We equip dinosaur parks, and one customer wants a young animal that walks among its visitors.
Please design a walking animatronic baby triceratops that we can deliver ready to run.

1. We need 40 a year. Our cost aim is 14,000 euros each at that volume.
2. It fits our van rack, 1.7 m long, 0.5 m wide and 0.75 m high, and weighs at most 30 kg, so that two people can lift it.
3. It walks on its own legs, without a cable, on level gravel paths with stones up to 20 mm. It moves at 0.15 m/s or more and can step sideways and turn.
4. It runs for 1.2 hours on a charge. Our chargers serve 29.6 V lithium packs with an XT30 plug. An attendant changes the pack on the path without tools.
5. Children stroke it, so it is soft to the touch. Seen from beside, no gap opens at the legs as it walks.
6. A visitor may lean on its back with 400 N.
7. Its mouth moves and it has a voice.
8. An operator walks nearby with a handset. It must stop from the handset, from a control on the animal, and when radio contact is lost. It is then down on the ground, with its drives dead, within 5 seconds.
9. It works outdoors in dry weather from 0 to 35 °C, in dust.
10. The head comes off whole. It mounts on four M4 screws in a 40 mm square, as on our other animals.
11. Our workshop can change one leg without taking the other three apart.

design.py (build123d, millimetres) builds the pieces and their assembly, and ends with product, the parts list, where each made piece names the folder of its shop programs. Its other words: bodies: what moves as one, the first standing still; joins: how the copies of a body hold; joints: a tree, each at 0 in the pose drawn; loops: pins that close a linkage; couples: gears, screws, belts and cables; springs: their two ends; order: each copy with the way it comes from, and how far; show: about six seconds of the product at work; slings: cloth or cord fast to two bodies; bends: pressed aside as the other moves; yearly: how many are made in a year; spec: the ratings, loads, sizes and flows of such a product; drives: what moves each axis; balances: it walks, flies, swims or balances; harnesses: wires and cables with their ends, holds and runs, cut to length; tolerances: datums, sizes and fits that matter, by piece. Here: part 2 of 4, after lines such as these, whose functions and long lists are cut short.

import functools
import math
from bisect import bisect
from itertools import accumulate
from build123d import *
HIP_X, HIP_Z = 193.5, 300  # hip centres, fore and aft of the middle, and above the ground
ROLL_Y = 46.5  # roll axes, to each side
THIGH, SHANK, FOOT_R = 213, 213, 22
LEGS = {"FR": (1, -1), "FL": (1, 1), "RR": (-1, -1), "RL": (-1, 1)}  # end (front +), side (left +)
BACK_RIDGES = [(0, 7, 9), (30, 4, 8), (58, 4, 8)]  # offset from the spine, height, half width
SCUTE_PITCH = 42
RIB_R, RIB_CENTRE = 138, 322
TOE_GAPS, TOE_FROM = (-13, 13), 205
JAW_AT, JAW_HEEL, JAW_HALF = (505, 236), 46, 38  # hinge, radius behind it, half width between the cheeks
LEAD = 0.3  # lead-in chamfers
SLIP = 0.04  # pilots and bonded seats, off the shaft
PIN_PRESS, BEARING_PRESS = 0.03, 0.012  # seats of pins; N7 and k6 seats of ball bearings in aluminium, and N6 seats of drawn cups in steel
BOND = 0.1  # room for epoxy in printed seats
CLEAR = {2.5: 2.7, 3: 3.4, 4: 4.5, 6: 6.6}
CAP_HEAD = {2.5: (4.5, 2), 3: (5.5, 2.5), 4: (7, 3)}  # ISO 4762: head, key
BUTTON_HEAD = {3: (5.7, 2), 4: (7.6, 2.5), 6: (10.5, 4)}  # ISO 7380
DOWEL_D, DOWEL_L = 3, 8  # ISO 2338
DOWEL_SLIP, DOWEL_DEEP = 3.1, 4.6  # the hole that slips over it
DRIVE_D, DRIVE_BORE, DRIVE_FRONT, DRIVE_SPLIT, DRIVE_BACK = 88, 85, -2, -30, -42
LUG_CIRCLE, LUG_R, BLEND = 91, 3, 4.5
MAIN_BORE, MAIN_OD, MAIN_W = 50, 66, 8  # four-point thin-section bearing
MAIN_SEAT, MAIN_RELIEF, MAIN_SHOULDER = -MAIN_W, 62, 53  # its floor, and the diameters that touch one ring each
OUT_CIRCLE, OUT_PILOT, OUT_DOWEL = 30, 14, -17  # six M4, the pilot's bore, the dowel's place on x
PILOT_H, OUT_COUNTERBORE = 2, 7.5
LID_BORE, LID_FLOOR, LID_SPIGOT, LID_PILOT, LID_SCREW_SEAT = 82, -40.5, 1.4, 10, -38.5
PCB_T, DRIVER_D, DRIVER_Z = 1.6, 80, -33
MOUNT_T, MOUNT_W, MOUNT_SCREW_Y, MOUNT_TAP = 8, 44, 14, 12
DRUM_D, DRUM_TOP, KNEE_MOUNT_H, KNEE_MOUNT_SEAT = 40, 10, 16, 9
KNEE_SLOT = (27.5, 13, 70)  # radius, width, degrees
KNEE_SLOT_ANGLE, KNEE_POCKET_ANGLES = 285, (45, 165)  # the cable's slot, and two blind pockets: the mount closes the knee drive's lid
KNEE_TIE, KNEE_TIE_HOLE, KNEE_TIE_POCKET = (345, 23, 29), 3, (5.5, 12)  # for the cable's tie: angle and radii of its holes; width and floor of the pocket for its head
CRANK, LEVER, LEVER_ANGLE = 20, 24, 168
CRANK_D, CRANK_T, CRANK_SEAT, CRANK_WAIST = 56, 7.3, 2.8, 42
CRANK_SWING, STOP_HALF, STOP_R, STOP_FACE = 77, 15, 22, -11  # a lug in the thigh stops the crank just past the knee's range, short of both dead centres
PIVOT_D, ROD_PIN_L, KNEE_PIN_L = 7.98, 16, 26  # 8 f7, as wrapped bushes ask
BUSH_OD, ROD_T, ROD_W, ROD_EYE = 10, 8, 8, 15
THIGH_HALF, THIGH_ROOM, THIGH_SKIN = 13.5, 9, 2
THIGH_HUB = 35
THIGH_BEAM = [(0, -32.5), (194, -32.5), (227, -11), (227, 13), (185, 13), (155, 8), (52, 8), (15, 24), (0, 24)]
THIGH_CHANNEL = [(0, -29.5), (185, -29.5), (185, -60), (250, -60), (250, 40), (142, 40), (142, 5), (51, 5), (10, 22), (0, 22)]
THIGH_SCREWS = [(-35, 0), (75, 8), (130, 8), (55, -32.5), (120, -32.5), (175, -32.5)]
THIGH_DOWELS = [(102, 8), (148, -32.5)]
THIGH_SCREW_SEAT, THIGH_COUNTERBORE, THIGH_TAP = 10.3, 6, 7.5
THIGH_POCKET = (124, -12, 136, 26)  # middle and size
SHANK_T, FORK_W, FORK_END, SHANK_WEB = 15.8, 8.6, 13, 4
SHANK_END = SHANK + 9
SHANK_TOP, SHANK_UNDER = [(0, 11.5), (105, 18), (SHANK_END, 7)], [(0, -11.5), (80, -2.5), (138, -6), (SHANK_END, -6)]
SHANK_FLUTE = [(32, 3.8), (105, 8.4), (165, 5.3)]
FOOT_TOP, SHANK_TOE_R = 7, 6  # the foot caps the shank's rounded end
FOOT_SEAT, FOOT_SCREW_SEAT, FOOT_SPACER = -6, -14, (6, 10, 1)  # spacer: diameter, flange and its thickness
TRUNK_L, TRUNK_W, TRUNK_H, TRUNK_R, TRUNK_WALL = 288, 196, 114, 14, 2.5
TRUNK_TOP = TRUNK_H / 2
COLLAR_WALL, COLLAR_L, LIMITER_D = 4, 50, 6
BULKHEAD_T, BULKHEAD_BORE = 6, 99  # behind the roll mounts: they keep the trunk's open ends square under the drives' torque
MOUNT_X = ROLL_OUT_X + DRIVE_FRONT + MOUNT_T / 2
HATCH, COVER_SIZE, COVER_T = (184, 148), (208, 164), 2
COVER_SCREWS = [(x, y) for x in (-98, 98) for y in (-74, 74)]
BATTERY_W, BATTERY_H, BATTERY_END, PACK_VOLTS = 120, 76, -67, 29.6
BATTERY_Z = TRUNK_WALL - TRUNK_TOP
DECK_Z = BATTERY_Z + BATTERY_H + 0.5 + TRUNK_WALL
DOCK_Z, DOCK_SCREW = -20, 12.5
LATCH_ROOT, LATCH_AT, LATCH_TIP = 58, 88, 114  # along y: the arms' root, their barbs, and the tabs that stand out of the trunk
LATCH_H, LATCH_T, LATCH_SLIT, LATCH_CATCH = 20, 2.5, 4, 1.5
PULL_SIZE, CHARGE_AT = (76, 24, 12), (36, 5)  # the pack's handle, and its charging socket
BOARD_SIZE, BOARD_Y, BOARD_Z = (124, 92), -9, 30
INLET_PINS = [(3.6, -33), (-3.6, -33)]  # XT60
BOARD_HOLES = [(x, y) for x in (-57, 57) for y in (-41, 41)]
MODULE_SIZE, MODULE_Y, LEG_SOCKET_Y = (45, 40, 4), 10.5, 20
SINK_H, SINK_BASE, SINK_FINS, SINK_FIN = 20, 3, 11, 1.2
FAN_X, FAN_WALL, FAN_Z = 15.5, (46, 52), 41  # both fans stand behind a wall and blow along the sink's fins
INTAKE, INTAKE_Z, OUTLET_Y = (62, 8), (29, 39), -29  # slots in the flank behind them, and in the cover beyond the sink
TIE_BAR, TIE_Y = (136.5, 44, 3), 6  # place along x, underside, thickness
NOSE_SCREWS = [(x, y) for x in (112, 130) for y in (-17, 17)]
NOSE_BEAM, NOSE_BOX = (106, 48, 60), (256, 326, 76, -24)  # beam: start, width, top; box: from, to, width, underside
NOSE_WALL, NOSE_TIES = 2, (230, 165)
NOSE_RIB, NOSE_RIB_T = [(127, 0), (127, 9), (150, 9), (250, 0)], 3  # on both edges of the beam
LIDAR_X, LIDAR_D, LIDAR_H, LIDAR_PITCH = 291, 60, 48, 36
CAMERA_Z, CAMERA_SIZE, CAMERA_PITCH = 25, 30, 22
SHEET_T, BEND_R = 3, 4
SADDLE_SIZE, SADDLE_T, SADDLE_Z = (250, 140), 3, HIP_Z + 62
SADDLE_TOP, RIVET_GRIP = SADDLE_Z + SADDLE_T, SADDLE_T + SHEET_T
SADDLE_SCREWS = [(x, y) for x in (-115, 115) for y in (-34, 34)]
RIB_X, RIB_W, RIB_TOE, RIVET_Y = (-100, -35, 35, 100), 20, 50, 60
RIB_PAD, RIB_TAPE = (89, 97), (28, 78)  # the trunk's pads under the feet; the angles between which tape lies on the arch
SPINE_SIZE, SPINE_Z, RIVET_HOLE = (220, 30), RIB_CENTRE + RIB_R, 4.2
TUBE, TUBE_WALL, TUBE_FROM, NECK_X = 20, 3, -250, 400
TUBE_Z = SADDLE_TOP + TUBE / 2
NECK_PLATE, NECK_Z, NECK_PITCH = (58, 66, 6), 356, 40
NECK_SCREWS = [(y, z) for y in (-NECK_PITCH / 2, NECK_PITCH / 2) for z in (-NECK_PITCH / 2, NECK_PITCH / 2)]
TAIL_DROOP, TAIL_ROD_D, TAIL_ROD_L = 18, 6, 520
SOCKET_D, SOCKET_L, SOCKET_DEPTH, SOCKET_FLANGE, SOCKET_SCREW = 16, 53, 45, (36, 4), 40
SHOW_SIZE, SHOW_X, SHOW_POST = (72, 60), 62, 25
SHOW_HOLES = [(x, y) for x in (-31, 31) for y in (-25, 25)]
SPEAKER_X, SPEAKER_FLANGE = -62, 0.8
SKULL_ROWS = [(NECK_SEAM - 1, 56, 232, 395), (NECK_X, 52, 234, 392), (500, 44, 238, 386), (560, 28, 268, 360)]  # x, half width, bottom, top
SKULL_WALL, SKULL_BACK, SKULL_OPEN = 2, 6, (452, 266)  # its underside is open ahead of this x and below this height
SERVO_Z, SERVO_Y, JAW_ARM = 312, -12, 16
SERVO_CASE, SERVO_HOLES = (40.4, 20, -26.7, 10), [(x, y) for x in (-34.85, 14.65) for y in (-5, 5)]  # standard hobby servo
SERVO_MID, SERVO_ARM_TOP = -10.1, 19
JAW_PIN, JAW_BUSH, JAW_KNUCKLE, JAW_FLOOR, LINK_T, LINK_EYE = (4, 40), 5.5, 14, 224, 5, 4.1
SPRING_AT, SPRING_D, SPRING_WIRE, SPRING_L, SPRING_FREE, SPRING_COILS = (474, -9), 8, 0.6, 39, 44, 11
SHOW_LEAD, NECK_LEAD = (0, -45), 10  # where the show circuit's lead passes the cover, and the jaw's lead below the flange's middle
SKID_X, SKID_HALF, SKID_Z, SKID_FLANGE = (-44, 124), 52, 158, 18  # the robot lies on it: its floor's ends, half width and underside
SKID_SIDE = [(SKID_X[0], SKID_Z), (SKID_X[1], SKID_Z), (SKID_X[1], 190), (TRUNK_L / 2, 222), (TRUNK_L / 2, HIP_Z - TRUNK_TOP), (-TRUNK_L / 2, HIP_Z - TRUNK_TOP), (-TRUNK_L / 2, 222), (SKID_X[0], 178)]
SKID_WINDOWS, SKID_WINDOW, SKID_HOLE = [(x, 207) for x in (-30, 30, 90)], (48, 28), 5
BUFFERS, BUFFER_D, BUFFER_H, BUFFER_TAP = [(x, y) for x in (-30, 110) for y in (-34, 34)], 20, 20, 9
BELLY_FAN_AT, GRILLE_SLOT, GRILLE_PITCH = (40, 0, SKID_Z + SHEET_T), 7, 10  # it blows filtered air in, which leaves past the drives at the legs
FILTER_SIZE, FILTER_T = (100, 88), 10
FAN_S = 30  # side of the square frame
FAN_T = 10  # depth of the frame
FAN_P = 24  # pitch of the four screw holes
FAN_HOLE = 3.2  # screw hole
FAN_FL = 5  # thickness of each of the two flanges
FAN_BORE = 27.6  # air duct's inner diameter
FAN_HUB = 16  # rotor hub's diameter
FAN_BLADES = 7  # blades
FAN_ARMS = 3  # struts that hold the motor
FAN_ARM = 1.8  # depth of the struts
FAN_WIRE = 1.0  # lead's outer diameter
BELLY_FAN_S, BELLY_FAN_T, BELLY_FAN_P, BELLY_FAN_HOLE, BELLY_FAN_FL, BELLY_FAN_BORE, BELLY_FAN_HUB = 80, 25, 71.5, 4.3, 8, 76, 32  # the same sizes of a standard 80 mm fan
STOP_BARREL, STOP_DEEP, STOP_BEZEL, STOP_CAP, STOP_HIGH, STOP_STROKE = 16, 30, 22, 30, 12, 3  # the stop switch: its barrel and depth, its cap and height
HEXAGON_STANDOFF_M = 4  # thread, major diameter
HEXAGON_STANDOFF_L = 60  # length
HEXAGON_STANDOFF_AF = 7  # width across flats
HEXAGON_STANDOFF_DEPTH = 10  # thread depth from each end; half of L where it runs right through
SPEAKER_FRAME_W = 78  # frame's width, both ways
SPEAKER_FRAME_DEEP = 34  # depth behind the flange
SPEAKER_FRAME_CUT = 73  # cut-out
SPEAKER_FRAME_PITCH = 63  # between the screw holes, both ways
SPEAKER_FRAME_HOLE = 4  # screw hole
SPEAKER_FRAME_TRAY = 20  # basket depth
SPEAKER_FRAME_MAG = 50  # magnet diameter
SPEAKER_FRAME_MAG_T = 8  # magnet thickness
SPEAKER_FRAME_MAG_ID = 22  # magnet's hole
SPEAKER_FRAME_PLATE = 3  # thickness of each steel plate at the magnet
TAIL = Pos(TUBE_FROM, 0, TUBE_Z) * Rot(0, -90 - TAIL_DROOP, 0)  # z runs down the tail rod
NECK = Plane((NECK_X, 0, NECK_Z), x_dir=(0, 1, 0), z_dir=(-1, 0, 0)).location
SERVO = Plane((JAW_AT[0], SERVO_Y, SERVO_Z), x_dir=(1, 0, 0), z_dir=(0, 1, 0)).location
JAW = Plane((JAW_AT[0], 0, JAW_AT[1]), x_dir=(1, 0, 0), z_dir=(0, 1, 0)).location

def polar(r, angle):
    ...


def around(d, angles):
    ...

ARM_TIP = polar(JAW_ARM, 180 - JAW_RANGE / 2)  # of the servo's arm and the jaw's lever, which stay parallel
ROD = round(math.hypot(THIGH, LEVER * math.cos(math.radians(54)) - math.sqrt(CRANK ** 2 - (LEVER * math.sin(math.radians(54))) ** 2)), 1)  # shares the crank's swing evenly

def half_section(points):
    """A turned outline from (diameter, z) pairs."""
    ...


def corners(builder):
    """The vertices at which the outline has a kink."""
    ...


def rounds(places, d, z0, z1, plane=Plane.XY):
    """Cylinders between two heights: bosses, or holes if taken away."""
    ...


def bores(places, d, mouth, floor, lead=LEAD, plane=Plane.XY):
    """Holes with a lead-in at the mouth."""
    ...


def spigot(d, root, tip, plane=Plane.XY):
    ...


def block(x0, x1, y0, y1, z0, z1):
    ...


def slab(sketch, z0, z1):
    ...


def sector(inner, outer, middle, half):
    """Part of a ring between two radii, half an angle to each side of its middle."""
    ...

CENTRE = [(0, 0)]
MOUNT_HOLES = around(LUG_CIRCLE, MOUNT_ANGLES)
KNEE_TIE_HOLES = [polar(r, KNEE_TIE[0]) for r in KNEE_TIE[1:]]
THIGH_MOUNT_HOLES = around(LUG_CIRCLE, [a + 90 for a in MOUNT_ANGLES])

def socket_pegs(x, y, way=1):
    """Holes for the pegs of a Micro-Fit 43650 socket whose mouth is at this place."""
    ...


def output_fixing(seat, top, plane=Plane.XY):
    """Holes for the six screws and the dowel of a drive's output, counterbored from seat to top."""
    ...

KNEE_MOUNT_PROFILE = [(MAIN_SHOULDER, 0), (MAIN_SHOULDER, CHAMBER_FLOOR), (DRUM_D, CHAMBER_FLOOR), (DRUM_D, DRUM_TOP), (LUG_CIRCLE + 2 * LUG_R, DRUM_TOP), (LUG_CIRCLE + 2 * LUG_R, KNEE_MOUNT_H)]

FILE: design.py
def make_knee_mount():
    radius, wide, sweep = KNEE_SLOT
    with BuildPart() as mount:
        revolve(half_section([(0, 0), *KNEE_MOUNT_PROFILE, (0, KNEE_MOUNT_H)]), Axis.Z)
        add([spigot(OUT_PILOT, 0, -PILOT_H), spigot(LID_PILOT, KNEE_MOUNT_H, KNEE_MOUNT_H + LID_SPIGOT)])
        add(output_fixing(KNEE_MOUNT_SEAT, KNEE_MOUNT_H) + rounds(MOUNT_HOLES, 3, DRUM_TOP, KNEE_MOUNT_H), mode=Mode.SUBTRACT)
        with BuildSketch(Plane.XY.offset(DRUM_TOP)):
            SlotArc(Edge.make_circle(radius, start_angle=KNEE_SLOT_ANGLE - sweep / 2, end_angle=KNEE_SLOT_ANGLE + sweep / 2), wide)
        extrude(amount=KNEE_MOUNT_H - DRUM_TOP, mode=Mode.SUBTRACT)
        with BuildSketch(Plane.XY.offset(KNEE_TIE_POCKET[1])):
            SlotArc(Edge.make_line(*KNEE_TIE_HOLES), KNEE_TIE_POCKET[0])
            for a in KNEE_POCKET_ANGLES:
                SlotArc(Edge.make_circle(radius, start_angle=a - sweep / 2, end_angle=a + sweep / 2), wide)
        extrude(amount=KNEE_MOUNT_H - KNEE_TIE_POCKET[1], mode=Mode.SUBTRACT)
        add(rounds(KNEE_TIE_HOLES, KNEE_TIE_HOLE, DRUM_TOP, KNEE_MOUNT_H), mode=Mode.SUBTRACT)
    return mount.part


def make_knee_crank():
    with BuildPart() as crank:
        with BuildSketch() as outline:
            Circle(CRANK_D / 2)
            add(sector(CRANK_WAIST / 2, CRANK_D, 180, CRANK_SWING + STOP_HALF), mode=Mode.SUBTRACT)  # its two shoulders meet the stop
            fillet([v for v in corners(outline) if math.hypot(v.X, v.Y) < STOP_R], 2.2)
        extrude(amount=CRANK_T)
        add(spigot(OUT_PILOT, 0, -PILOT_H))
        add(output_fixing(CRANK_SEAT, CRANK_T) + bores([(CRANK, 0)], PIVOT_D - PIN_PRESS, CRANK_T, 0), mode=Mode.SUBTRACT)
    return crank.part


def make_rod_pin():
    return dowel(PIVOT_D, ROD_PIN_L)


def make_knee_pin():
    return dowel(PIVOT_D, KNEE_PIN_L)


def make_knee_rod():
    with BuildPart() as rod:
        with BuildSketch() as outline:
            Rectangle(ROD, ROD_W, align=(Align.MIN, Align.CENTER))
            with Locations((0, 0), (ROD, 0)):
                Circle(ROD_EYE / 2)
            fillet(corners(outline), 8)
        extrude(amount=ROD_T / 2, both=True)
        add(bores([(0, 0), (ROD, 0)], BUSH_OD, ROD_T / 2, -ROD_T / 2), mode=Mode.SUBTRACT)
    return rod.part


@functools.cache
def thigh_sketches():
    """Outline, the rod's channel, and the pocket that thins the cheeks."""
    with BuildSketch() as outline:
        Polygon(*THIGH_BEAM, align=None)
        fillet([v for v in outline.vertices() if v.X > 50], 12)
        Circle(THIGH_HUB)
        with Locations(*THIGH_SCREWS, *THIGH_DOWELS):
            Circle(4)
        fillet(corners(outline), BLEND)
    with BuildSketch() as channel:
        Polygon(*THIGH_CHANNEL, align=None)
        Circle(THIGH_HUB - 3)
        fillet(corners(channel), BLEND)
    with BuildSketch() as pocket:
        with Locations(THIGH_POCKET[:2]):
            RectangleRounded(*THIGH_POCKET[2:], 6.5)
    return outline.sketch, channel.sketch, pocket.sketch


@functools.cache
def make_right_inner_thigh():
    outline, channel, pocket = thigh_sketches()
    with BuildSketch() as flange:
        add(outline)
        Circle(LUG_CIRCLE / 2 + LUG_R)
        fillet(corners(flange), BLEND)
    with BuildSketch() as stop:
        add(sector(STOP_R, THIGH_HUB, 90, STOP_HALF))
        fillet([v for v in corners(stop) if math.hypot(v.X, v.Y) < STOP_R + 1], 1.5)
    with BuildSketch() as chamber:
        add(channel)
        add(stop.sketch, mode=Mode.SUBTRACT)
        fillet(corners(chamber), 2.2)
    with BuildSketch() as opening:
        Circle(MAIN_RELIEF / 2)
        add(stop.sketch, mode=Mode.SUBTRACT)
        fillet(corners(opening), 2.2)
    with BuildPart() as thigh:
        add(slab(outline, -THIGH_ROOM, 0) + slab(flange.sketch, -THIGH_HALF, -THIGH_ROOM))
        add(slab(chamber.sketch, -THIGH_ROOM, 0) + slab(pocket, THIGH_SKIN - THIGH_HALF, -THIGH_ROOM), mode=Mode.SUBTRACT)
        add(bores(CENTRE, MAIN_OD + SLIP, -THIGH_HALF, -THIGH_HALF - DRIVE_FRONT), mode=Mode.SUBTRACT)
        add(rounds(CENTRE, MAIN_RELIEF, -THIGH_HALF, STOP_FACE) + slab(opening.sketch, STOP_FACE, -THIGH_ROOM), mode=Mode.SUBTRACT)
        add(rounds(THIGH_MOUNT_HOLES, CLEAR[3], -THIGH_HALF, -THIGH_ROOM) + rounds(THIGH_SCREWS, 3, 0, -THIGH_TAP), mode=Mode.SUBTRACT)
        add(bores(THIGH_DOWELS, DOWEL_D, 0, -DOWEL_L / 2) + bores([(THIGH, 0)], BUSH_OD, -THIGH_ROOM, -THIGH_HALF), mode=Mode.SUBTRACT)
    return thigh.part


@functools.cache
def make_right_outer_thigh():
    outline, channel, pocket = thigh_sketches()
    with BuildPart() as thigh:
        add(slab(outline, 0, THIGH_HALF))
        add(slab(channel, 0, THIGH_ROOM), mode=Mode.SUBTRACT)
        add(slab(pocket, THIGH_ROOM, THIGH_HALF - THIGH_SKIN), mode=Mode.SUBTRACT)
        add(rounds(THIGH_SCREWS, CLEAR[3], 0, THIGH_SCREW_SEAT) + rounds(THIGH_SCREWS, THIGH_COUNTERBORE, THIGH_SCREW_SEAT, THIGH_HALF), mode=Mode.SUBTRACT)
        add(bores(THIGH_DOWELS, DOWEL_SLIP, 0, DOWEL_DEEP) + bores([(THIGH, 0)], BUSH_OD, THIGH_ROOM, THIGH_HALF), mode=Mode.SUBTRACT)
    return thigh.part


def other_hand(piece, plane):
    with BuildPart() as other:
        mirror(piece, about=plane)
    return other.part


def make_left_inner_thigh():
    return other_hand(make_right_inner_thigh(), Plane.XY)


def make_left_outer_thigh():
    return other_hand(make_right_outer_thigh(), Plane.XY)


def make_shank():
    lever = polar(LEVER, LEVER_ANGLE)
    with BuildPart() as shank:
        with BuildSketch() as outline:
            with BuildLine():
                ThreePointArc(*SHANK_TOP)
                ThreePointArc(*SHANK_UNDER[:3])
                Polyline(*SHANK_UNDER[2:], SHANK_TOP[-1])
                Polyline(SHANK_TOP[0], (lever[0] - 7.8, lever[1] + 8.2), (lever[0] - 7.8, lever[1] - 5.6), SHANK_UNDER[0])
            make_face()
            fillet([v for v in outline.vertices() if v.X < 200], 7.2)
            fillet([v for v in corners(outline) if v.Y < 0], SHANK_TOE_R)
            fillet(corners(outline), 2)
        extrude(amount=SHANK_T / 2, both=True)
        with BuildSketch(mode=Mode.PRIVATE) as flute:
            SlotArc(Edge.make_three_point_arc(*SHANK_FLUTE), 9)
        add(slab(flute.sketch, SHANK_WEB / 2, SHANK_T) + slab(flute.sketch, -SHANK_T, -SHANK_WEB / 2), mode=Mode.SUBTRACT)
        with BuildSketch(Plane.XZ):  # the fork for the rod
            with Locations((FORK_END - 30, 0)):
                SlotOverall(60, FORK_W)
        extrude(amount=30, both=True, mode=Mode.SUBTRACT)
        add(bores([(0, 0), lever], PIVOT_D - PIN_PRESS, SHANK_T / 2, -SHANK_T / 2) + rounds([(SHANK, 0)], 4, -20, 20, Plane.XZ), mode=Mode.SUBTRACT)
    return shank.part


def foot_pocket():
    with BuildPart() as pocket:
        add(block(-2 * FOOT_R, SHANK_END - SHANK, -SHANK_T / 2, SHANK_T / 2, FOOT_SEAT, FOOT_TOP))
        fillet(pocket.edges().filter_by(Axis.Y).group_by(Axis.X)[-1].sort_by(Axis.Z)[0], SHANK_TOE_R)
    return pocket.part


def make_foot():
    with BuildPart() as foot:
        Sphere(FOOT_R)
        split(bisect_by=Plane.XY.offset(FOOT_TOP), keep=Keep.BOTTOM)
        add(foot_pocket(), mode=Mode.SUBTRACT)
        add(rounds(CENTRE, FOOT_SPACER[0], FOOT_SCREW_SEAT, 0) + rounds(CENTRE, FOOT_SPACER[1] + 0.5, -FOOT_R, FOOT_SCREW_SEAT), mode=Mode.SUBTRACT)
    return foot.part


# ================================================================ trunk
def trunk_section(wall, x0, x1):
    with BuildPart() as length:
        with BuildSketch(Plane.YZ.offset(x0)):
            RectangleRounded(TRUNK_W - 2 * min(wall, TRUNK_WALL), TRUNK_H - 2 * wall, TRUNK_R - wall)
        extrude(amount=x1 - x0)
    return length.part


def fan_at(side):
    """z runs from the wall into the fan, whose leads leave it outward."""
    return Plane((side * FAN_X, FAN_WALL[1], FAN_Z), x_dir=(0, 0, -side), z_dir=(0, 1, 0)).location


def fan_screws():
    return [fan_at(side) * Pos(side * FAN_P / 2, y) for side in (-1, 1) for y in (-FAN_P / 2, FAN_P / 2)]


def board_screws():
    return [(x, y + BOARD_Y) for x, y in BOARD_HOLES]


def mount_screws():
    return [(end * MOUNT_X, side * ROLL_Y + y) for end, side in LEGS.values() for y in (-MOUNT_SCREW_Y, MOUNT_SCREW_Y)]


def make_trunk():
    end, bay, inner, roof = TRUNK_L / 2, BATTERY_W / 2 + 0.5, TRUNK_W / 2 - TRUNK_WALL, TRUNK_TOP - TRUNK_WALL
    bar_x, bar_z, bar_t = TIE_BAR
    with BuildPart() as room:
        add(trunk_section(TRUNK_WALL, COLLAR_L - end, end - COLLAR_L))
        add(trunk_section(COLLAR_WALL, -end, end))
        add(block(-bay - TRUNK_WALL, bay + TRUNK_WALL, BATTERY_END - 6, TRUNK_W, -TRUNK_H, DECK_Z), mode=Mode.SUBTRACT)
        with BuildSketch(*(Plane.YZ.offset(k * (MOUNT_X - MOUNT_T / 2 - BULKHEAD_T / 2)) for k in (-1, 1))):
            Rectangle(TRUNK_W, TRUNK_H)
            SlotCenterToCenter(2 * ROLL_Y, BULKHEAD_BORE, mode=Mode.SUBTRACT)
            Rectangle(21, TRUNK_H, align=(Align.CENTER, Align.MIN), mode=Mode.SUBTRACT)  # for the cables
        extrude(amount=BULKHEAD_T / 2, both=True, mode=Mode.SUBTRACT)
    with BuildPart() as trunk:
        add(trunk_section(0, -end, end))
        add(room.part, mode=Mode.SUBTRACT)
        add(block(-bay, bay, BATTERY_END, TRUNK_W, BATTERY_Z, DECK_Z - TRUNK_WALL), mode=Mode.SUBTRACT)
        add(block(-bay - 5, bay + 5, LATCH_AT - 8, LATCH_AT + 0.2, DOCK_Z - LATCH_H / 2 - 1, DOCK_Z + LATCH_H / 2 + 1), mode=Mode.SUBTRACT)  # windows for the pack's latches
        add(block(-8.2, 8.2, BATTERY_END - 6, BATTERY_END, DOCK_Z - 4.5, DOCK_Z + 4.5), mode=Mode.SUBTRACT)  # XT60
        add(rounds([(x, DOCK_Z) for x in (-DOCK_SCREW, DOCK_SCREW)], 4, -BATTERY_END, 6 - BATTERY_END, Plane.XZ), mode=Mode.SUBTRACT)
        with BuildSketch(Plane.XY.offset(roof - 1)):
            RectangleRounded(*HATCH, 8)
        extrude(amount=5, mode=Mode.SUBTRACT)
        add(rounds(COVER_SCREWS + NOSE_SCREWS, 9, TRUNK_TOP - 6, roof + 1) + rounds(SADDLE_SCREWS, 12, roof + 1, SADDLE_Z - HIP_Z))
        add(rounds(board_screws(), 8, DECK_Z, BOARD_Z))
        add(block(-FAN_X - FAN_S / 2 - 1, FAN_X + FAN_S / 2 + 1, *FAN_WALL, DECK_Z, FAN_Z + FAN_S / 2))
        add([block(x - RIB_W / 2, x + RIB_W / 2, side * RIB_PAD[0], side * RIB_PAD[1], TRUNK_TOP - TRUNK_R, SADDLE_TOP - HIP_Z) - trunk_section(1, -end, end)
             for x in RIB_X for side in (-1, 1)])  # the ribs stand on the trunk's side walls
        with BuildSketch(Plane.XZ.offset(-TRUNK_W / 2)):
            with Locations(*[(0, z) for z in INTAKE_Z]):
                SlotOverall(*INTAKE)
        extrude(amount=TRUNK_WALL + 1, mode=Mode.SUBTRACT)
        for x in (-bar_x, bar_x):  # rungs to which the cables are tied, between two stirrups
            add([block(u - 1.5, u + 1.5, -13, 13, bar_z, roof + 1) - block(u - 2, u + 2, -10.5, 10.5, bar_z + bar_t, roof) for u in (x - 6, x + 6)])
            add([block(x - 6, x + 6, y - 2, y + 2, bar_z, bar_z + bar_t) for y in (-TIE_Y, TIE_Y)])
        add(rounds(COVER_SCREWS + NOSE_SCREWS, 4, TRUNK_TOP - 6, TRUNK_TOP) + rounds(SADDLE_SCREWS, 5, TRUNK_TOP - COLLAR_WALL, SADDLE_Z - HIP_Z), mode=Mode.SUBTRACT)
        add(rounds(board_screws(), 4, BOARD_Z - 5.5, BOARD_Z), mode=Mode.SUBTRACT)
        for places, d in ((map(fan_at, (-1, 1)), FAN_BORE - 1.6), (fan_screws(), 4)):
            add([rounds(CENTRE, d, FAN_WALL[0] - FAN_WALL[1], 0, Plane(place))[0] for place in places], mode=Mode.SUBTRACT)
        add(rounds(mount_screws(), LIMITER_D, -TRUNK_H, TRUNK_H), mode=Mode.SUBTRACT)
        with BuildSketch(Plane.XY.offset(-TRUNK_TOP)):  # air comes in under the roll drives
            with GridLocations(196, 12, 2, 12):
                SlotOverall(40, 5)
        extrude(amount=COLLAR_WALL, mode=Mode.SUBTRACT)
    return trunk.part


def make_top_cover():
    with BuildPart() as cover:
        with BuildSketch():
            RectangleRounded(*COVER_SIZE, 5)
            with Locations(*COVER_SCREWS):
                Circle(1.9, mode=Mode.SUBTRACT)
            with Locations((0, OUTLET_Y)):
                with GridLocations(7, 0, 7, 1):
                    SlotOverall(14, 5, rotation=90, mode=Mode.SUBTRACT)
            with Locations(SHOW_LEAD):
                RectangleRounded(20, 14, 4, mode=Mode.SUBTRACT)
        extrude(amount=COVER_T)
    return cover.part


def make_nose_housing():
    start, wide, top = NOSE_BEAM
    x0, x1, across, under = NOSE_BOX
    with BuildPart() as nose:
        add(block(x0, x1, -across / 2, across / 2, under, top))
        fillet(nose.edges().filter_by(Axis.Z), 14)
        add([block(start, x0 + 5, -wide / 2, wide / 2, TRUNK_TOP, top), block(TRUNK_L / 2 + 0.5, x0 + 5, -wide / 2 + 8, wide / 2 - 8, top - 11, top)])
        add([side_prism([(x, top + z) for x, z in NOSE_RIB], k * (wide / 2 - NOSE_RIB_T), k * wide / 2) for k in (-1, 1)])
        with BuildSketch(Plane.XY.offset(under + NOSE_WALL)):
            with Locations(((x0 + x1) / 2, 0)):
                RectangleRounded(x1 - x0 - 2 * NOSE_WALL, across - 2 * NOSE_WALL, 12)
        extrude(amount=top - under, mode=Mode.SUBTRACT)
        add(block(start, x0 + 6, -wide / 2 + 12, wide / 2 - 12, top - 16, TRUNK_TOP), mode=Mode.SUBTRACT)  # cable channel, and slots for its ties
        add([block(x - 3, x + 3, y - 1.5, y + 1.5, TRUNK_TOP, top) for x in NOSE_TIES for y in (-10, 0, 10)], mode=Mode.SUBTRACT)
        add(rounds(NOSE_SCREWS, 3.8, TRUNK_TOP, top) + rounds(lidar_screws(), 3.8, under, under + NOSE_WALL) + rounds([(LIDAR_X, 0)], 20, under, under + NOSE_WALL), mode=Mode.SUBTRACT)
        add(rounds([(0, CAMERA_Z)], 14.6, x1 - 3, x1, Plane.YZ) + rounds(camera_screws(), 3.6, x1 - 3, x1, Plane.YZ), mode=Mode.SUBTRACT)
        add(rounds(guard_screws(), 8.5, under, under + 6))
        add(rounds(guard_screws(), 4, under, under + 6), mode=Mode.SUBTRACT)
    return nose.part


def lidar_screws():
    return [(LIDAR_X + x, y) for x, y in around(LIDAR_PITCH, (90, 270))]


def guard_screws():
    return [(LIDAR_X + x, y) for x, y in around(76, (45, 135, 225, 315))]


def camera_screws():
    return [(y, CAMERA_Z) for y in (-CAMERA_PITCH / 2, CAMERA_PITCH / 2)]


def make_lidar_guard():
    r, straight = LIDAR_D / 2 + 1.5, LIDAR_H - LIDAR_D / 2
    with BuildPart() as guard:
        for plane in (Plane.XZ, Plane.YZ):
            with BuildSketch(plane):
                SlotCenterToCenter(2 * straight, 2 * r + 6, rotation=90)
                SlotCenterToCenter(2 * straight, 2 * r, rotation=90, mode=Mode.SUBTRACT)
            extrude(amount=2, both=True)
        split(bisect_by=Plane.XY, keep=Keep.BOTTOM)
        with BuildSketch():
            RectangleRounded(NOSE_BOX[1] - NOSE_BOX[0], NOSE_BOX[2], 14)
            Circle(r - 0.5, mode=Mode.SUBTRACT)
            with Locations(*[(x - LIDAR_X, y) for x, y in guard_screws()]):
                Circle(1.9, mode=Mode.SUBTRACT)
        extrude(amount=-3)
    return guard.part


def make_lidar():
    with BuildPart() as lidar:
        add(rounds(CENTRE, LIDAR_D, -LIDAR_H, 0))
        fillet(lidar.edges().sort_by(Axis.Z)[0], LIDAR_D / 2 - 1)
        add(rounds([(x - LIDAR_X, y) for x, y in lidar_screws()], 3, -8, 0), mode=Mode.SUBTRACT)
    return lidar.part


def make_camera():
    with BuildPart() as camera:
        Box(CAMERA_SIZE, CAMERA_SIZE, 10, align=(Align.CENTER, Align.CENTER, Align.MAX))
        add(rounds(CENTRE, 14, 0, 5))
        add(rounds([(y, 0) for y, _ in camera_screws()], 3, -8, 0), mode=Mode.SUBTRACT)
    return camera.part


def make_battery():
    half, face, low, high = BATTERY_W / 2, TRUNK_W / 2, DOCK_Z - LATCH_H / 2, DOCK_Z + LATCH_H / 2
    with BuildPart() as battery:
        add(block(-half, half, BATTERY_END, face, BATTERY_Z, BATTERY_Z + BATTERY_H))
        fillet(battery.edges().filter_by(Axis.Y), 4)
        add(block(-18, 18, BATTERY_END, BATTERY_END + 6, DOCK_Z - 7, DOCK_Z + 7), mode=Mode.SUBTRACT)
        add(block(-8, 8, BATTERY_END, BATTERY_END + 11, DOCK_Z - 4.3, DOCK_Z + 4.3), mode=Mode.SUBTRACT)  # XT60 socket
        for k in (1, -1):  # latches: a hand squeezes their tabs and pulls by the lips
            add(block(k * (half - LATCH_T - LATCH_SLIT), k * half, LATCH_ROOT, face, low - 1, high + 1), mode=Mode.SUBTRACT)
            with BuildSketch(Plane.XY.offset(low)):
                Polygon(*[(k * (half + x), y) for x, y in ((-LATCH_T, LATCH_ROOT), (0, LATCH_ROOT), (0, LATCH_AT - 7), (0.5 + LATCH_CATCH, LATCH_AT), (0, LATCH_AT),
                                                           (0, LATCH_TIP - 4), (2, LATCH_TIP - 2), (2, LATCH_TIP), (-LATCH_T, LATCH_TIP))][::k], align=None)
            extrude(amount=LATCH_H)
        with BuildSketch(Plane.XY.offset(DOCK_Z)):  # handle
            with Locations((0, face)):
                RectangleRounded(PULL_SIZE[0], 2 * PULL_SIZE[1], 10)
                RectangleRounded(PULL_SIZE[0] - 8, 2 * PULL_SIZE[1] - 8, 6, mode=Mode.SUBTRACT)
        extrude(amount=PULL_SIZE[2] / 2, both=True)
        add(rounds([(0, CHARGE_AT[1])], 14, -face - 1.5, -face, Plane.XZ))  # power button
        add(block(CHARGE_AT[0] - 5.2, CHARGE_AT[0] + 5.2, face - 8, face, CHARGE_AT[1] - 2.7, CHARGE_AT[1] + 2.7), mode=Mode.SUBTRACT)  # XT30 charging socket
    return battery.part


def make_battery_dock():
    with BuildPart() as dock:
        add([block(-7.9, 7.9, -4.2, 4.2, -8, 11), block(-17, 17, -6, 6, 0, 2)])  # XT60
        add(rounds([(x, 0) for x in (-DOCK_SCREW, DOCK_SCREW)], CLEAR[3], 0, 2), mode=Mode.SUBTRACT)
    return dock.part


def plain_board(size, holes):
    with BuildPart() as board:
        with BuildSketch():
            RectangleRounded(*size, 3)
            with Locations(*holes):
                Circle(1.6, mode=Mode.SUBTRACT)
        extrude(amount=PCB_T)
    return board.part


def make_main_board():
    with BuildPart() as board:
        add(plain_board(BOARD_SIZE, BOARD_HOLES))
        add(rounds(INLET_PINS, 2.7, 0, PCB_T), mode=Mode.SUBTRACT)
        for end, side in LEGS.values():
            add(socket_pegs(end * BOARD_SIZE[0] / 2, side * LEG_SOCKET_Y - BOARD_Y, end), mode=Mode.SUBTRACT)
    return board.part


def make_show_board():
    return plain_board(SHOW_SIZE, SHOW_HOLES)


def make_processor_module():
    with BuildPart() as module:
        Box(*MODULE_SIZE, align=(Align.CENTER, Align.CENTER, Align.MIN))
    return module.part


def sink_section():
    wide = MODULE_SIZE[0]
    with BuildSketch() as section:
        Rectangle(wide, SINK_BASE, align=(Align.CENTER, Align.MIN))
        with GridLocations((wide - SINK_FIN) / (SINK_FINS - 1), 0, SINK_FINS, 1):
            Rectangle(SINK_FIN, SINK_H, align=(Align.CENTER, Align.MIN))
    return section.sketch


def make_heat_sink():
    with BuildPart() as sink:
        extrude(sink_section(), amount=MODULE_SIZE[1] / 2, both=True)
    return sink.part


# ================================================================ costume frame
def speaker_posts():
    return [(SPEAKER_X + x, y) for x in (-SPEAKER_FRAME_PITCH / 2, SPEAKER_FRAME_PITCH / 2) for y in (-SPEAKER_FRAME_PITCH / 2, SPEAKER_FRAME_PITCH / 2)]


def show_posts():
    return [(SHOW_X + x, y) for x, y in SHOW_HOLES]


def rivets():
    return [(x, y) for x in RIB_X for y in (-RIVET_Y, RIVET_Y)]


def make_saddle():
    with BuildPart() as saddle:
        with BuildSketch():
            RectangleRounded(*SADDLE_SIZE, 8)
            with Locations((0, -42), (0, 42)):  # for the fans' air and the show circuit's lead
                RectangleRounded(46, 44, 6, mode=Mode.SUBTRACT)
            with GridLocations(132, 76, 2, 2):
                RectangleRounded(38, 38, 6, mode=Mode.SUBTRACT)
        extrude(amount=SADDLE_T)
        add(rounds(SADDLE_SCREWS, 5, 0, SADDLE_T) + rounds(speaker_posts(), CLEAR[4], 0, SADDLE_T) + rounds(rivets() + show_posts(), RIVET_HOLE, 0, SADDLE_T), mode=Mode.SUBTRACT)
    return saddle.part


def rib_corner():
    """Centre of the bend between a rib's foot and its arch, from the arch's centre, and its angle there."""
    high = SADDLE_TOP + SHEET_T + BEND_R - RIB_CENTRE
    reach = RIB_R - SHEET_T - BEND_R
    return math.sqrt(reach ** 2 - high ** 2), high, math.degrees(math.asin(high / reach))


def make_rib():
    _, high, _ = rib_corner()
    with BuildPart() as rib:
        with BuildSketch(Plane.YZ):
            for inset, mode in ((0, Mode.ADD), (SHEET_T, Mode.SUBTRACT)):
                add(rib_arch(RIB_R - inset, high - BEND_R - SHEET_T + inset, BEND_R + SHEET_T - inset), mode=mode)
            Rectangle(2 * RIB_TOE, 2 * high, mode=Mode.SUBTRACT)
        extrude(amount=RIB_W / 2, both=True)
        add(rounds([(0, -RIVET_Y), (0, RIVET_Y)], RIVET_HOLE, 0, high) + rounds(CENTRE, RIVET_HOLE, high, RIB_R + 1), mode=Mode.SUBTRACT)
    return rib.part


def rib_arch(radius, floor, corner):
    with BuildSketch() as arch:
        Circle(radius)
        split(bisect_by=Plane.ZX.offset(floor))
        fillet(arch.vertices(), corner)
    return arch.sketch


def make_spine_strip():
    with BuildPart() as spine:
        with BuildSketch():
            RectangleRounded(*SPINE_SIZE, 5)
            Circle(STOP_BARREL / 2 + 0.1, mode=Mode.SUBTRACT)
            with Locations(*[(x, 0) for x in RIB_X]):
                Circle(RIVET_HOLE / 2, mode=Mode.SUBTRACT)
        extrude(amount=SHEET_T)
    return spine.part


def make_stop_switch():
    with BuildPart() as switch:
        add(rounds(CENTRE, STOP_BARREL, -STOP_DEEP, 0) + rounds(CENTRE, STOP_BEZEL, 0, 5))
        add(rounds(CENTRE, 10.1, -6, 5), mode=Mode.SUBTRACT)
        add([block(x - 0.25, x + 0.25, -1.4, 1.4, -STOP_DEEP - 6, -STOP_DEEP) for x in (-3, 3)])  # solder tags
    return switch.part


def make_stop_cap():
    under = 5 + STOP_STROKE
    return turned([(0, STOP_STROKE - 6), (10, STOP_STROKE - 6), (10, under), (STOP_CAP, under), (STOP_CAP, STOP_HIGH - 2), (STOP_CAP - 10, STOP_HIGH), (0, STOP_HIGH)])


def make_stop_nut():
    with BuildPart() as nut:
        with BuildSketch():
            RegularPolygon(9.5, 6, major_radius=False)
            Circle(STOP_BARREL / 2, mode=Mode.SUBTRACT)
        extrude(amount=-3)
    return nut.part


def make_backbone_tube():
    with BuildPart() as tube:
        with BuildSketch(Plane.YZ.offset(TUBE_FROM - TUBE)):
            Rectangle(TUBE, TUBE)
            Rectangle(TUBE - 2 * TUBE_WALL, TUBE - 2 * TUBE_WALL, mode=Mode.SUBTRACT)
        extrude(amount=NECK_X - NECK_PLATE[2] - TUBE_FROM + TUBE)
        split(bisect_by=Plane(Pos(0, 0, -TUBE_Z) * TAIL), keep=Keep.BOTTOM)
    return tube.part


def make_neck_flange():
    with BuildPart() as flange:
        with BuildSketch():
            RectangleRounded(*NECK_PLATE[:2], 10)
            with Locations(*NECK_SCREWS):
                Circle(2.5, mode=Mode.SUBTRACT)
            with Locations((0, NECK_LEAD)):
                Circle(7, mode=Mode.SUBTRACT)
            with Locations((0, NECK_Z - TUBE_Z)):  # vents the welded tube
                Circle(2.5, mode=Mode.SUBTRACT)
        extrude(amount=NECK_PLATE[2])
    return flange.part


def make_tail_socket():
    with BuildPart() as socket:
        revolve(half_section([(0, 0), (SOCKET_FLANGE[0], 0), SOCKET_FLANGE, (SOCKET_D, SOCKET_FLANGE[1]), (SOCKET_D, SOCKET_L), (0, SOCKET_L)]), Axis.Z)
        add(bores(CENTRE, TAIL_ROD_D + 0.1, SOCKET_L, SOCKET_L - SOCKET_DEPTH), mode=Mode.SUBTRACT)
        add(rounds([(0, SOCKET_SCREW)], 4, 0, SOCKET_D, Plane.YZ), mode=Mode.SUBTRACT)
    return socket.part


def grille_screws():
    return [(x, y) for x in (-BELLY_FAN_P / 2, BELLY_FAN_P / 2) for y in (-BELLY_FAN_P / 2, BELLY_FAN_P / 2)]


def skid_screws():
    return [(x, y) for x, y in mount_screws() if abs(y) > SKID_HALF]


def skid_floor_holes():
    """The fan's grille, and the holes for its screws and the buffers'."""
    with BuildSketch() as holes:
        for x in (GRILLE_PITCH * (k - 3.5) for k in range(8)):
            with Locations((BELLY_FAN_AT[0] + x, 0)):
                SlotOverall(round(math.sqrt(BELLY_FAN_BORE ** 2 - 4 * x ** 2)), GRILLE_SLOT, rotation=90)
        with Locations(*[(BELLY_FAN_AT[0] + x, y) for x, y in grille_screws()]):
            Circle(2.7)
        with Locations(*BUFFERS):
            Circle(CLEAR[6] / 2)
    return holes.sketch


def skid_side():
    with BuildSketch() as side:
        Polygon(*SKID_SIDE, align=None)
        with Locations(*SKID_WINDOWS):
            RectangleRounded(*SKID_WINDOW, 8, mode=Mode.SUBTRACT)
    return side.sketch


def make_skid():
    top, edge, inner = HIP_Z - TRUNK_TOP, SKID_HALF + SKID_FLANGE, SKID_HALF - SHEET_T
    with BuildPart() as skid:
        with BuildSketch(Plane.YZ) as hat:
            half = [(SKID_HALF, SKID_Z), (SKID_HALF, top - SHEET_T), (edge, top - SHEET_T), (edge, top), (inner, top), (inner, SKID_Z + SHEET_T)]
            Polygon(*half, *[(-y, z) for y, z in half[::-1]], align=None)
            for radius, bends in ((BEND_R + SHEET_T, (half[0], half[4])), (BEND_R, (half[1], half[5]))):
                fillet([v for v in hat.vertices() if any(math.dist((abs(v.X), v.Y), bend) < 0.01 for bend in bends)], radius)
        extrude(amount=TRUNK_L / 2, both=True)
        extrude(Plane.XZ * skid_side(), amount=edge, both=True, mode=Mode.INTERSECT)
        add(slab(skid_floor_holes(), SKID_Z, SKID_Z + SHEET_T) + rounds(skid_screws(), SKID_HOLE, top - SHEET_T, top), mode=Mode.SUBTRACT)
    return skid.part


def make_air_filter():
    with BuildPart() as mat:
        with BuildSketch():
            RectangleRounded(*FILTER_SIZE, 4)
        extrude(amount=-FILTER_T)
        add(rounds(grille_screws(), 10, -FILTER_T, 0), mode=Mode.SUBTRACT)
    return mat.part

def skull_form(rows, wall=0):
    with BuildPart() as form:
        for x, half, z0, z1 in rows:
            with BuildSketch(Plane.YZ.offset(x)):
                with Locations((0, (z0 + z1) / 2)):
                    RectangleRounded(2 * (half - wall), z1 - z0 - 2 * wall, 0.7 * half - wall)
        loft(ruled=True)
    return form.part


def make_skull():
    open_x, open_z = SKULL_OPEN
    long, wide, *_ = SERVO_CASE
    outside = skull_form(SKULL_ROWS[1:])
    with BuildPart() as room:
        add(skull_form(SKULL_ROWS[1:], SKULL_WALL))
        add(block(NECK_X + SKULL_BACK, SKULL_ROWS[-1][0] - SKULL_WALL, -60, 60, 0, 500), mode=Mode.INTERSECT)
        add(block(open_x, 600, SERVO_Y - 5, SERVO_Y, 0, 500), mode=Mode.SUBTRACT)  # the web that carries the servo
    with BuildPart() as skull:
        add(outside)
        add(room.part, mode=Mode.SUBTRACT)
        add(block(open_x - 4, 600, -60, 60, 0, open_z), mode=Mode.SUBTRACT)
        for y0, y1 in ((0, 60), (-60, SERVO_Y - 6)):  # windows in both cheeks
            with BuildSketch(Plane.XZ.offset(-y1)):
                with Locations((JAW_AT[0] + SERVO_MID, SERVO_Z)):
                    RectangleRounded(72, 36, 6)
            extrude(amount=y1 - y0, mode=Mode.SUBTRACT)
        add(block(open_x + 12, JAW_AT[0] + 12, -60, 60, open_z, open_z + 3) & outside)  # palate
        add(block(JAW_AT[0] - 24, JAW_AT[0] - 7, 0, JAW_KNUCKLE + 5, open_z, open_z + 3), mode=Mode.SUBTRACT)
        for y in (-JAW_KNUCKLE - 0.4, JAW_PIN[1] / 2):  # hinge lugs
            with BuildSketch(Plane.XZ.offset(-y)):
                with Locations(JAW_AT):
                    Circle(6)
                    Rectangle(12, open_z + 1 - JAW_AT[1], align=(Align.CENTER, Align.MIN))
                    Circle((JAW_PIN[0] + BOND) / 2, mode=Mode.SUBTRACT)
            extrude(amount=JAW_PIN[1] / 2 - JAW_KNUCKLE - 0.4)
        add(rounds([SPRING_AT], SPRING_D - 2, open_z - 6, open_z) + rounds(NECK_SCREWS, 11, -9, -1, Plane(NECK)) + rounds(SERVO_HOLES, 7, -8, 0, Plane(SERVO)))
        add(rounds(NECK_SCREWS, 5, -9, 0, Plane(NECK)) + rounds([(0, NECK_LEAD)], 14, -SKULL_BACK - 1, 0, Plane(NECK)) + rounds([(0, 78)], 60, -SKULL_BACK - 1, 0, Plane(NECK)), mode=Mode.SUBTRACT)
        add(SERVO * block(SERVO_MID - long / 2 - 0.3, SERVO_MID + long / 2 + 0.3, -wide / 2 - 0.3, wide / 2 + 0.3, -5, 0), mode=Mode.SUBTRACT)
        add(rounds(SERVO_HOLES, 2.3, -8, 0, Plane(SERVO)), mode=Mode.SUBTRACT)
    return skull.part


def make_jaw_bone():
    face = SERVO_Y + SERVO_ARM_TOP
    with BuildPart() as jaw:
        with BuildSketch(Plane.XY.offset(JAW_FLOOR)):
            with Locations((JAW_AT[0] + 9, 0)):
                RectangleRounded(94, 2 * JAW_KNUCKLE + 2, 3)
        extrude(amount=3)
        add(block(JAW_AT[0] - 5.5, JAW_AT[0] + 5.5, -JAW_KNUCKLE, JAW_KNUCKLE, JAW_FLOOR, JAW_AT[1]))
        add(rounds(CENTRE, 11, -JAW_KNUCKLE, JAW_KNUCKLE, Plane(JAW)))
        add(block(JAW_AT[0] + ARM_TIP[0] - 5, JAW_AT[0], face - 9, face, JAW_FLOOR, JAW_AT[1] + 2))  # lever
        add(rounds([SPRING_AT], SPRING_D - 2, JAW_FLOOR, JAW_FLOOR + 7))
        add(rounds(CENTRE, JAW_BUSH + BOND, -JAW_KNUCKLE, JAW_KNUCKLE, Plane(JAW)) + rounds([ARM_TIP], 4, face - 9, face, Plane(JAW)), mode=Mode.SUBTRACT)
    return jaw.part


def make_jaw_link():
    long = SERVO_Z - JAW_AT[1]
    with BuildPart() as link:
        with BuildSketch():
            with Locations((0, long / 2)):
                SlotCenterToCenter(long, 9, rotation=90)
        extrude(amount=LINK_T)
        add(rounds([(0, 0), (0, long)], LINK_EYE, 0, LINK_T), mode=Mode.SUBTRACT)
    return link.part


def make_servo_case():
    long, wide, bottom, top = SERVO_CASE
    with BuildPart() as case:
        add([block(SERVO_MID - long / 2, SERVO_MID + long / 2, -wide / 2, wide / 2, bottom, top), block(SERVO_MID - 27.25, SERVO_MID + 27.25, -wide / 2, wide / 2, 0, 2.5)])
        add(rounds(CENTRE, 13, top, top + 1.6))
        add(rounds(SERVO_HOLES, 4.4, 0, 2.5) + rounds(CENTRE, 6, top - 4, top + 1.6), mode=Mode.SUBTRACT)
    return case.part


def make_servo_arm():
    with BuildPart() as arm:
        add(rounds(CENTRE, 5.9, SERVO_CASE[3] - 4, SERVO_ARM_TOP))
        with BuildSketch(Plane.XY.offset(SERVO_ARM_TOP)):
            with Locations((JAW_ARM / 2, 0)):
                SlotCenterToCenter(JAW_ARM, 10)
            with Locations((JAW_ARM, 0)):
                Circle(1.5, mode=Mode.SUBTRACT)
        extrude(amount=-6)
    return arm.part


# ================================================================ standard parts
def screw(d, length, head, key, top):
    """Shank toward -z; head is its outline from the shank outward."""
    with BuildPart() as part:
        revolve(half_section([(0, -length), (0.8 * d, -length), (d, 0.1 * d - length), *head, (0, top)]), Axis.Z)
        with BuildSketch(Plane.XY.offset(top)):
            RegularPolygon(key / 2, 6, major_radius=False)
        extrude(amount=-0.4 * d, mode=Mode.SUBTRACT)
    return part.part


def cap_screw(d, length):
    head, key = CAP_HEAD[d]
    return screw(d, length, [(d, 0), (head, 0), (head, d)], key, d)


def button_screw(d, length):
    head, key = BUTTON_HEAD[d]
    return screw(d, length, [(d, 0), (head, 0), (head, 0.1 * d), (0.85 * head, 0.35 * d), (0.5 * head, 0.55 * d)], key, 0.55 * d)


def turned(points):
    with BuildPart() as part:
        revolve(half_section(points), Axis.Z)
    return part.part


def ring(bore, d, z0, z1):
    return turned([(bore, z0), (d, z0), (d, z1), (bore, z1)])


def race(bore, d, wide):
    """A bearing's ring, with its corners broken."""
    return turned([(bore + 2 * LEAD, 0), (d - 2 * LEAD, 0), (d, LEAD), (d, wide - LEAD), (d - 2 * LEAD, wide), (bore + 2 * LEAD, wide), (bore, wide - LEAD), (bore, LEAD)])


def dowel(d, length):
    return turned([(0, 0), (d - 2 * LEAD, 0), (d, LEAD), (d, length - LEAD), (d - 2 * LEAD, length), (0, length)])


def make_jaw_spring():
    return ring(SPRING_D - 2 * SPRING_WIRE, SPRING_D, 0, SPRING_L)


def fan_frame(side, depth, pitch, hole, flange, bore, hub):
    with BuildPart() as frame:
        with BuildSketch(Plane.XY, Plane.XY.offset(depth - flange)):
            RectangleRounded(side, side, (side - pitch) * 0.42)
        extrude(amount=flange)
        with Locations((0, 0, depth / 2)):
            Cylinder(side / 2 - 0.2, depth)
            Cylinder(bore / 2, depth, mode=Mode.SUBTRACT)
        with Locations((0, 0, FAN_ARM / 2)):
            Cylinder(hub / 2, FAN_ARM)  # motor's base, with the circuit board inside
        reach = (bore + 1 - hub) / 2 + 1
        for k in range(FAN_ARMS):
            with Locations(Location((0, 0, 0), (0, 0, 360 / FAN_ARMS * k - 90)) * Location((hub / 2 - 1 + reach / 2, 0, FAN_ARM / 2))):
                Box(reach, 2 * FAN_WIRE + 1.4, FAN_ARM)
        with Locations(*[(x, y, depth / 2) for x in (-pitch / 2, pitch / 2) for y in (-pitch / 2, pitch / 2)]):
            Cylinder(hole / 2, depth, mode=Mode.SUBTRACT)
        with Locations((0, -hub / 2 + 1 - side / 2, FAN_WIRE / 2)):
            Box(2 * FAN_WIRE + 0.1, side, FAN_WIRE + 0.1, mode=Mode.SUBTRACT)  # the leads' channel, out through the flange
    return frame.part


def fan_rotor(side, depth, bore, hub):
    low, high = FAN_ARM + 0.4, depth - 0.5
    tall, tip = high - low - 0.8, bore / 2 - 0.012 * side - 0.1
    with BuildPart() as blade:
        for r, lean in ((hub / 2 - 0.6, 48), (tip + 2, 28)):
            c, s = math.cos(math.radians(lean)), math.sin(math.radians(lean))
            half = tall / s / 2 * 0.94
            with BuildSketch(Plane((r, 0, (low + high) / 2), (0, c, s), (1, 0, 0))):
                with BuildLine():
                    ThreePointArc((-half, 0), (0, half * 0.14 + 0.5 + side / 150), (half, 0))
                    ThreePointArc((half, 0), (0, half * 0.14), (-half, 0))
                make_face()
        loft()
        with Locations((0, 0, (low + high) / 2)):
            Cylinder(tip, high - low, mode=Mode.INTERSECT)
    with BuildPart() as rotor:
        with Locations((0, 0, (low + high) / 2)):
            Cylinder(hub / 2, high - low)
        fillet(rotor.edges().group_by(Axis.Z)[-1], hub * 0.04)
        for k in range(FAN_BLADES):
            add(blade.part.rotate(Axis.Z, 360 / FAN_BLADES * k))
    return rotor.part


def make_fan_frame():
    return fan_frame(FAN_S, FAN_T, FAN_P, FAN_HOLE, FAN_FL, FAN_BORE, FAN_HUB)


def make_fan_rotor():
    return fan_rotor(FAN_S, FAN_T, FAN_BORE, FAN_HUB)


def make_belly_fan_frame():
    return fan_frame(BELLY_FAN_S, BELLY_FAN_T, BELLY_FAN_P, BELLY_FAN_HOLE, BELLY_FAN_FL, BELLY_FAN_BORE, BELLY_FAN_HUB)


def make_belly_fan_rotor():
    return fan_rotor(BELLY_FAN_S, BELLY_FAN_T, BELLY_FAN_BORE, BELLY_FAN_HUB)


def make_hexagon_standoff_standoff():
    up = (Align.CENTER, Align.CENTER, Align.MIN)
    with BuildPart() as standoff:
        Cylinder(0.59 * HEXAGON_STANDOFF_AF, HEXAGON_STANDOFF_L, align=up)
        chamfer(standoff.edges().filter_by(GeomType.CIRCLE), 0.08 * HEXAGON_STANDOFF_AF)  # turned ends, which cut the hexagon's corners
        with BuildSketch():
            RegularPolygon(HEXAGON_STANDOFF_AF / 2, 6, major_radius=False, rotation=30)
        extrude(amount=HEXAGON_STANDOFF_L, mode=Mode.INTERSECT)
        with Locations((0, 0, 0), (0, 0, HEXAGON_STANDOFF_L - HEXAGON_STANDOFF_DEPTH)):
            Cylinder(HEXAGON_STANDOFF_M / 2, HEXAGON_STANDOFF_DEPTH, align=up, mode=Mode.SUBTRACT)  # threads, at their major diameter
    return standoff.part


def make_speaker_frame_frame():
    a, b = SPEAKER_FRAME_CUT / 2 - 1.5, min(SPEAKER_FRAME_MAG / 2 + 3, SPEAKER_FRAME_CUT / 2 - 2)
    with BuildPart() as frame:
        with BuildSketch(Plane.XZ):  # 0.8 mm sheet, pressed to a bowl
            with BuildLine():
                Polyline((0, -SPEAKER_FRAME_TRAY), (b, -SPEAKER_FRAME_TRAY), (a + 0.9, 0), (a + 0.9, 0.8), (a, 0.8), (b - 0.9, -SPEAKER_FRAME_TRAY + 0.8), (0, -SPEAKER_FRAME_TRAY + 0.8), close=True)
            make_face()
        revolve(axis=Axis.Z)
        with PolarLocations((a + b) / 2, 4):
            with Locations((0, 0, -SPEAKER_FRAME_TRAY * 0.48)):
                Box(12, SPEAKER_FRAME_CUT * 0.42, SPEAKER_FRAME_TRAY * 0.5, mode=Mode.SUBTRACT)  # windows behind the cone
        with BuildSketch():
            with BuildSketch(mode=Mode.PRIVATE) as rounds:
                Circle(SPEAKER_FRAME_W / 2)
                with GridLocations(SPEAKER_FRAME_PITCH, SPEAKER_FRAME_PITCH, 2, 2):
                    Circle(SPEAKER_FRAME_HOLE)
            make_hull(rounds.sketch.edges())
            Circle(a, mode=Mode.SUBTRACT)
            with GridLocations(SPEAKER_FRAME_PITCH, SPEAKER_FRAME_PITCH, 2, 2):
                Circle(SPEAKER_FRAME_HOLE / 2, mode=Mode.SUBTRACT)
        extrude(amount=0.8)
        with Locations((0, 0, -SPEAKER_FRAME_TRAY), (0, 0, -SPEAKER_FRAME_TRAY - SPEAKER_FRAME_PLATE - SPEAKER_FRAME_MAG_T)):
            Cylinder(SPEAKER_FRAME_MAG / 2 - 1, SPEAKER_FRAME_PLATE, align=(Align.CENTER, Align.CENTER, Align.MAX))
        with Locations((0, 0, -SPEAKER_FRAME_TRAY)):
            Cylinder(SPEAKER_FRAME_MAG_ID / 2 - 2, SPEAKER_FRAME_DEEP - SPEAKER_FRAME_TRAY, align=(Align.CENTER, Align.CENTER, Align.MAX))  # the pole
    return frame.part


def make_speaker_frame_magnet():
    with BuildPart() as magnet:
        with Locations((0, 0, -SPEAKER_FRAME_TRAY - SPEAKER_FRAME_PLATE)):
            Cylinder(SPEAKER_FRAME_MAG / 2, SPEAKER_FRAME_MAG_T, align=(Align.CENTER, Align.CENTER, Align.MAX))
            Cylinder(SPEAKER_FRAME_MAG_ID / 2, SPEAKER_FRAME_MAG_T, align=(Align.CENTER, Align.CENTER, Align.MAX), mode=Mode.SUBTRACT)
        chamfer(magnet.edges().filter_by(GeomType.CIRCLE), 0.5)
    return magnet.part


def make_speaker_frame_cone():
    a, c, low, roll = SPEAKER_FRAME_CUT / 2 - 1.5, SPEAKER_FRAME_MAG_ID / 2 - 1.4, -SPEAKER_FRAME_TRAY + 2.5, 0.08 * SPEAKER_FRAME_W
    with BuildPart() as cone:
        with BuildSketch(Plane.XZ):  # edge, half-round roll, cone and dust cap: one curve drawn twice, 0.4 mm apart
            with BuildLine():
                for z in (0.8, 1.2):
                    Line((a + 1.5, z), (a - 0.5, z))
                    ThreePointArc((a - 0.5, z), (a - 0.5 - roll / 2, z + 0.35 * roll), (a - 0.5 - roll, z))
                    Line((a - 0.5 - roll, z), (c, low + z))
                    ThreePointArc((c, low + z), (c / 2, low + z + 0.26 * c), (0, low + z + 0.35 * c))
                Line((a + 1.5, 0.8), (a + 1.5, 1.2))
                Line((0, low + 0.35 * c + 0.8), (0, low + 0.35 * c + 1.2))
            make_face()
        revolve(axis=Axis.Z)
        with BuildSketch(Plane.XY.offset(0.8)):  # the card ring that holds the edge down
            Circle(SPEAKER_FRAME_W / 2 - 0.5)
            Circle(a + 0.5, mode=Mode.SUBTRACT)
            with GridLocations(SPEAKER_FRAME_PITCH, SPEAKER_FRAME_PITCH, 2, 2):
                Circle(SPEAKER_FRAME_HOLE, mode=Mode.SUBTRACT)
        extrude(amount=1.2)
    return cone.part


def make_speaker_frame_terminals():
    inner = SPEAKER_FRAME_MAG / 2 - 0.9
    long = min(SPEAKER_FRAME_CUT / 2 - 0.8, SPEAKER_FRAME_MAG / 2 + 8) - inner  # so that the tags pass the cut-out
    with BuildPart() as terminals:
        with Locations((0, -inner, -SPEAKER_FRAME_TRAY)):
            Box(10, 2.8, 1, align=(Align.CENTER, Align.MAX, Align.MAX))  # fibre board under the bowl's floor
        with Locations((-3, -inner, -SPEAKER_FRAME_TRAY - 1), (3, -inner, -SPEAKER_FRAME_TRAY - 1)):
            Box(2.4, long, 0.5, align=(Align.CENTER, Align.MAX, Align.MAX))
    return terminals.part


# ================================================================ sculpting
def spline(rows, measure):
    """A smooth curve through rows of numbers: the distances of the rows along it, and a function of that distance."""
    steps = [measure(a, b) for a, b in zip(rows, rows[1:])]
    run = [0, *accumulate(steps)]
    rates = [[(v - u) / h for u, v in zip(a, b)] for a, b, h in zip(rows, rows[1:], steps)]
    slopes = [rates[0], *([(p * k + q * h) / (h + k) for p, q in zip(a, b)] for a, b, h, k in zip(rates, rates[1:], steps, steps[1:])), rates[-1]]

    def at(s):
        k = min(max(bisect(run, s) - 1, 0), len(steps) - 1)
        t, h = (s - run[k]) / steps[k], steps[k]
        return [(1 + 2 * t) * (1 - t) ** 2 * a + t * (1 - t) ** 2 * h * p + t * t * (3 - 2 * t) * b + t * t * (t - 1) * h * q
                for a, b, p, q in zip(rows[k], rows[k + 1], slopes[k], slopes[k + 1])]
    return run, at


def resampled(rows, count):
    """So many points on the curve through the rows, as many between each two of them."""
    run, at = spline(rows, lambda a, b: 1)
    return [at(run[-1] * k / (count - 1)) for k in range(count)]


def half_ring(x, half, z0, z1, n=2, mid=None, count=24):
    """The left half of a section, from top to bottom in even steps."""
    mid = (z0 + z1) / 2 if mid is None else mid
    fine = [(x, half * abs(math.sin(t)) ** (2 / n), mid + ((z1 if t < math.pi / 2 else z0) - mid) * abs(math.cos(t)) ** (2 / n)) for t in (k * math.pi / 120 for k in range(121))]
    run, at = spline(fine, math.dist)
    return [at(run[-1] * k / count) for k in range(count + 1)]


def rings_of(rows, step, count, first=0, last=-1):
    run, at = spline(rows, lambda a, b: math.hypot(b[0] - a[0], max(abs(v - u) for u, v in zip(a[1:4], b[1:4]))))
    many = round((run[last] - run[first]) / step)
    return [half_ring(*at(run[first] + (run[last] - run[first]) * k / many), count=count) for k in range(many + 1)]


def bell(distance, width):
    return math.exp(-(distance / width) ** 2)


def fold_height(folds, x, z):
    height = 0
    for high, width, line in folds:
        if min(p[0] for p in line) - 3 * width < x < max(p[0] for p in line) + 3 * width:
            near = math.inf
            for (ax, az), (bx, bz) in zip(line, line[1:]):
                t = min(max(((x - ax) * (bx - ax) + (z - az) * (bz - az)) / ((bx - ax) ** 2 + (bz - az) ** 2), 0), 1)
                near = min(near, math.hypot(x - ax - t * (bx - ax), z - az - t * (bz - az)))
            height += high * bell(near, width)
    return height


def raised(rings, height):
    """Moves each point outward by height(point, rings from the nearer end). The end rings stay in their planes."""
    last, moved = len(rings) - 1, []
    for i, ring in enumerate(rings):
        row = [mirrored(ring[1]), *ring, mirrored(ring[-2])]
        onward = lambda k: rings[i + 1][k] - rings[i - 1][k] if 0 < i < last else Vector(0, 1, 0).cross(ring[0] - ring[-1])
        moved.append([p + onward(k).cross(row[k + 2] - row[k]).normalized() * height(p, min(i, last - i)) for k, p in enumerate(ring)])
    return moved


def mirrored(p):
    return Vector(p.X, -p.Y, p.Z)


def folded(rings, folds=(), relief=lambda x, y, z: 0, inset=0):
    """The half rings with folds and relief raised on them, less a skin as thick as the inset."""
    folds = [(high, width, resampled(line, 3 * len(line) - 2)) for high, width, line in folds]
    rings = raised([[Vector(*p) for p in ring] for ring in rings], lambda p, i: min(i, 2) / 2 * (fold_height(folds, p.X, p.Z) + relief(*p)))
    return raised(rings, lambda p, i: -inset) if inset else rings


def sculpted(*shape, **skin):
    """A solid lofted through folded half rings and their mirror images."""
    wires = []
    for half in folded(*shape, **skin):
        points = [*half[::-1], *map(mirrored, half[1:-1])]
        points = points[-2:] + points[:-2]  # the loft's seam lies clear of the parting plane
        wires.append(Wire([Edge.make_spline(points, periodic=True, parameters=list(range(len(points) + 1)))]))
    return Solid.make_loft(wires)


def horn(rows):
    """A curved cone that stands on the x-y plane."""
    fine = resampled(rows, 2 * len(rows) - 1)
    with BuildPart() as part:
        for k, (x, z, r) in enumerate(fine):
            before, after = fine[max(k - 1, 0)], fine[min(k + 1, len(fine) - 1)]
            with BuildSketch(Pos(x, 0, z) * Rot(0, math.degrees(math.atan2(after[0] - before[0], after[1] - before[1])) if k else 0, 90)):
                Circle(r)
        loft()
    return part.part


def back_relief(x, y, z):
    """Rows of low scutes along the back, which run together on the tail."""
    narrow = min(1, max(0.2, (x + 800) / 560))
    if z < 215 + 130 * narrow:
        return 0
    return narrow * (0.8 + 0.2 * math.cos(2 * math.pi * x / SCUTE_PITCH)) * sum(high * bell(y - off * narrow, width) for off, high, width in BACK_RIDGES)


def toe_relief(x, y, z):
    return -5 * min(1, max(0, (x - TOE_FROM) / 20), max(0.2, (TOE_FROM + 42 - x) / 12)) * min(1, max(0, z / 15)) * sum(bell(y - gap, 4.5) for gap in TOE_GAPS)
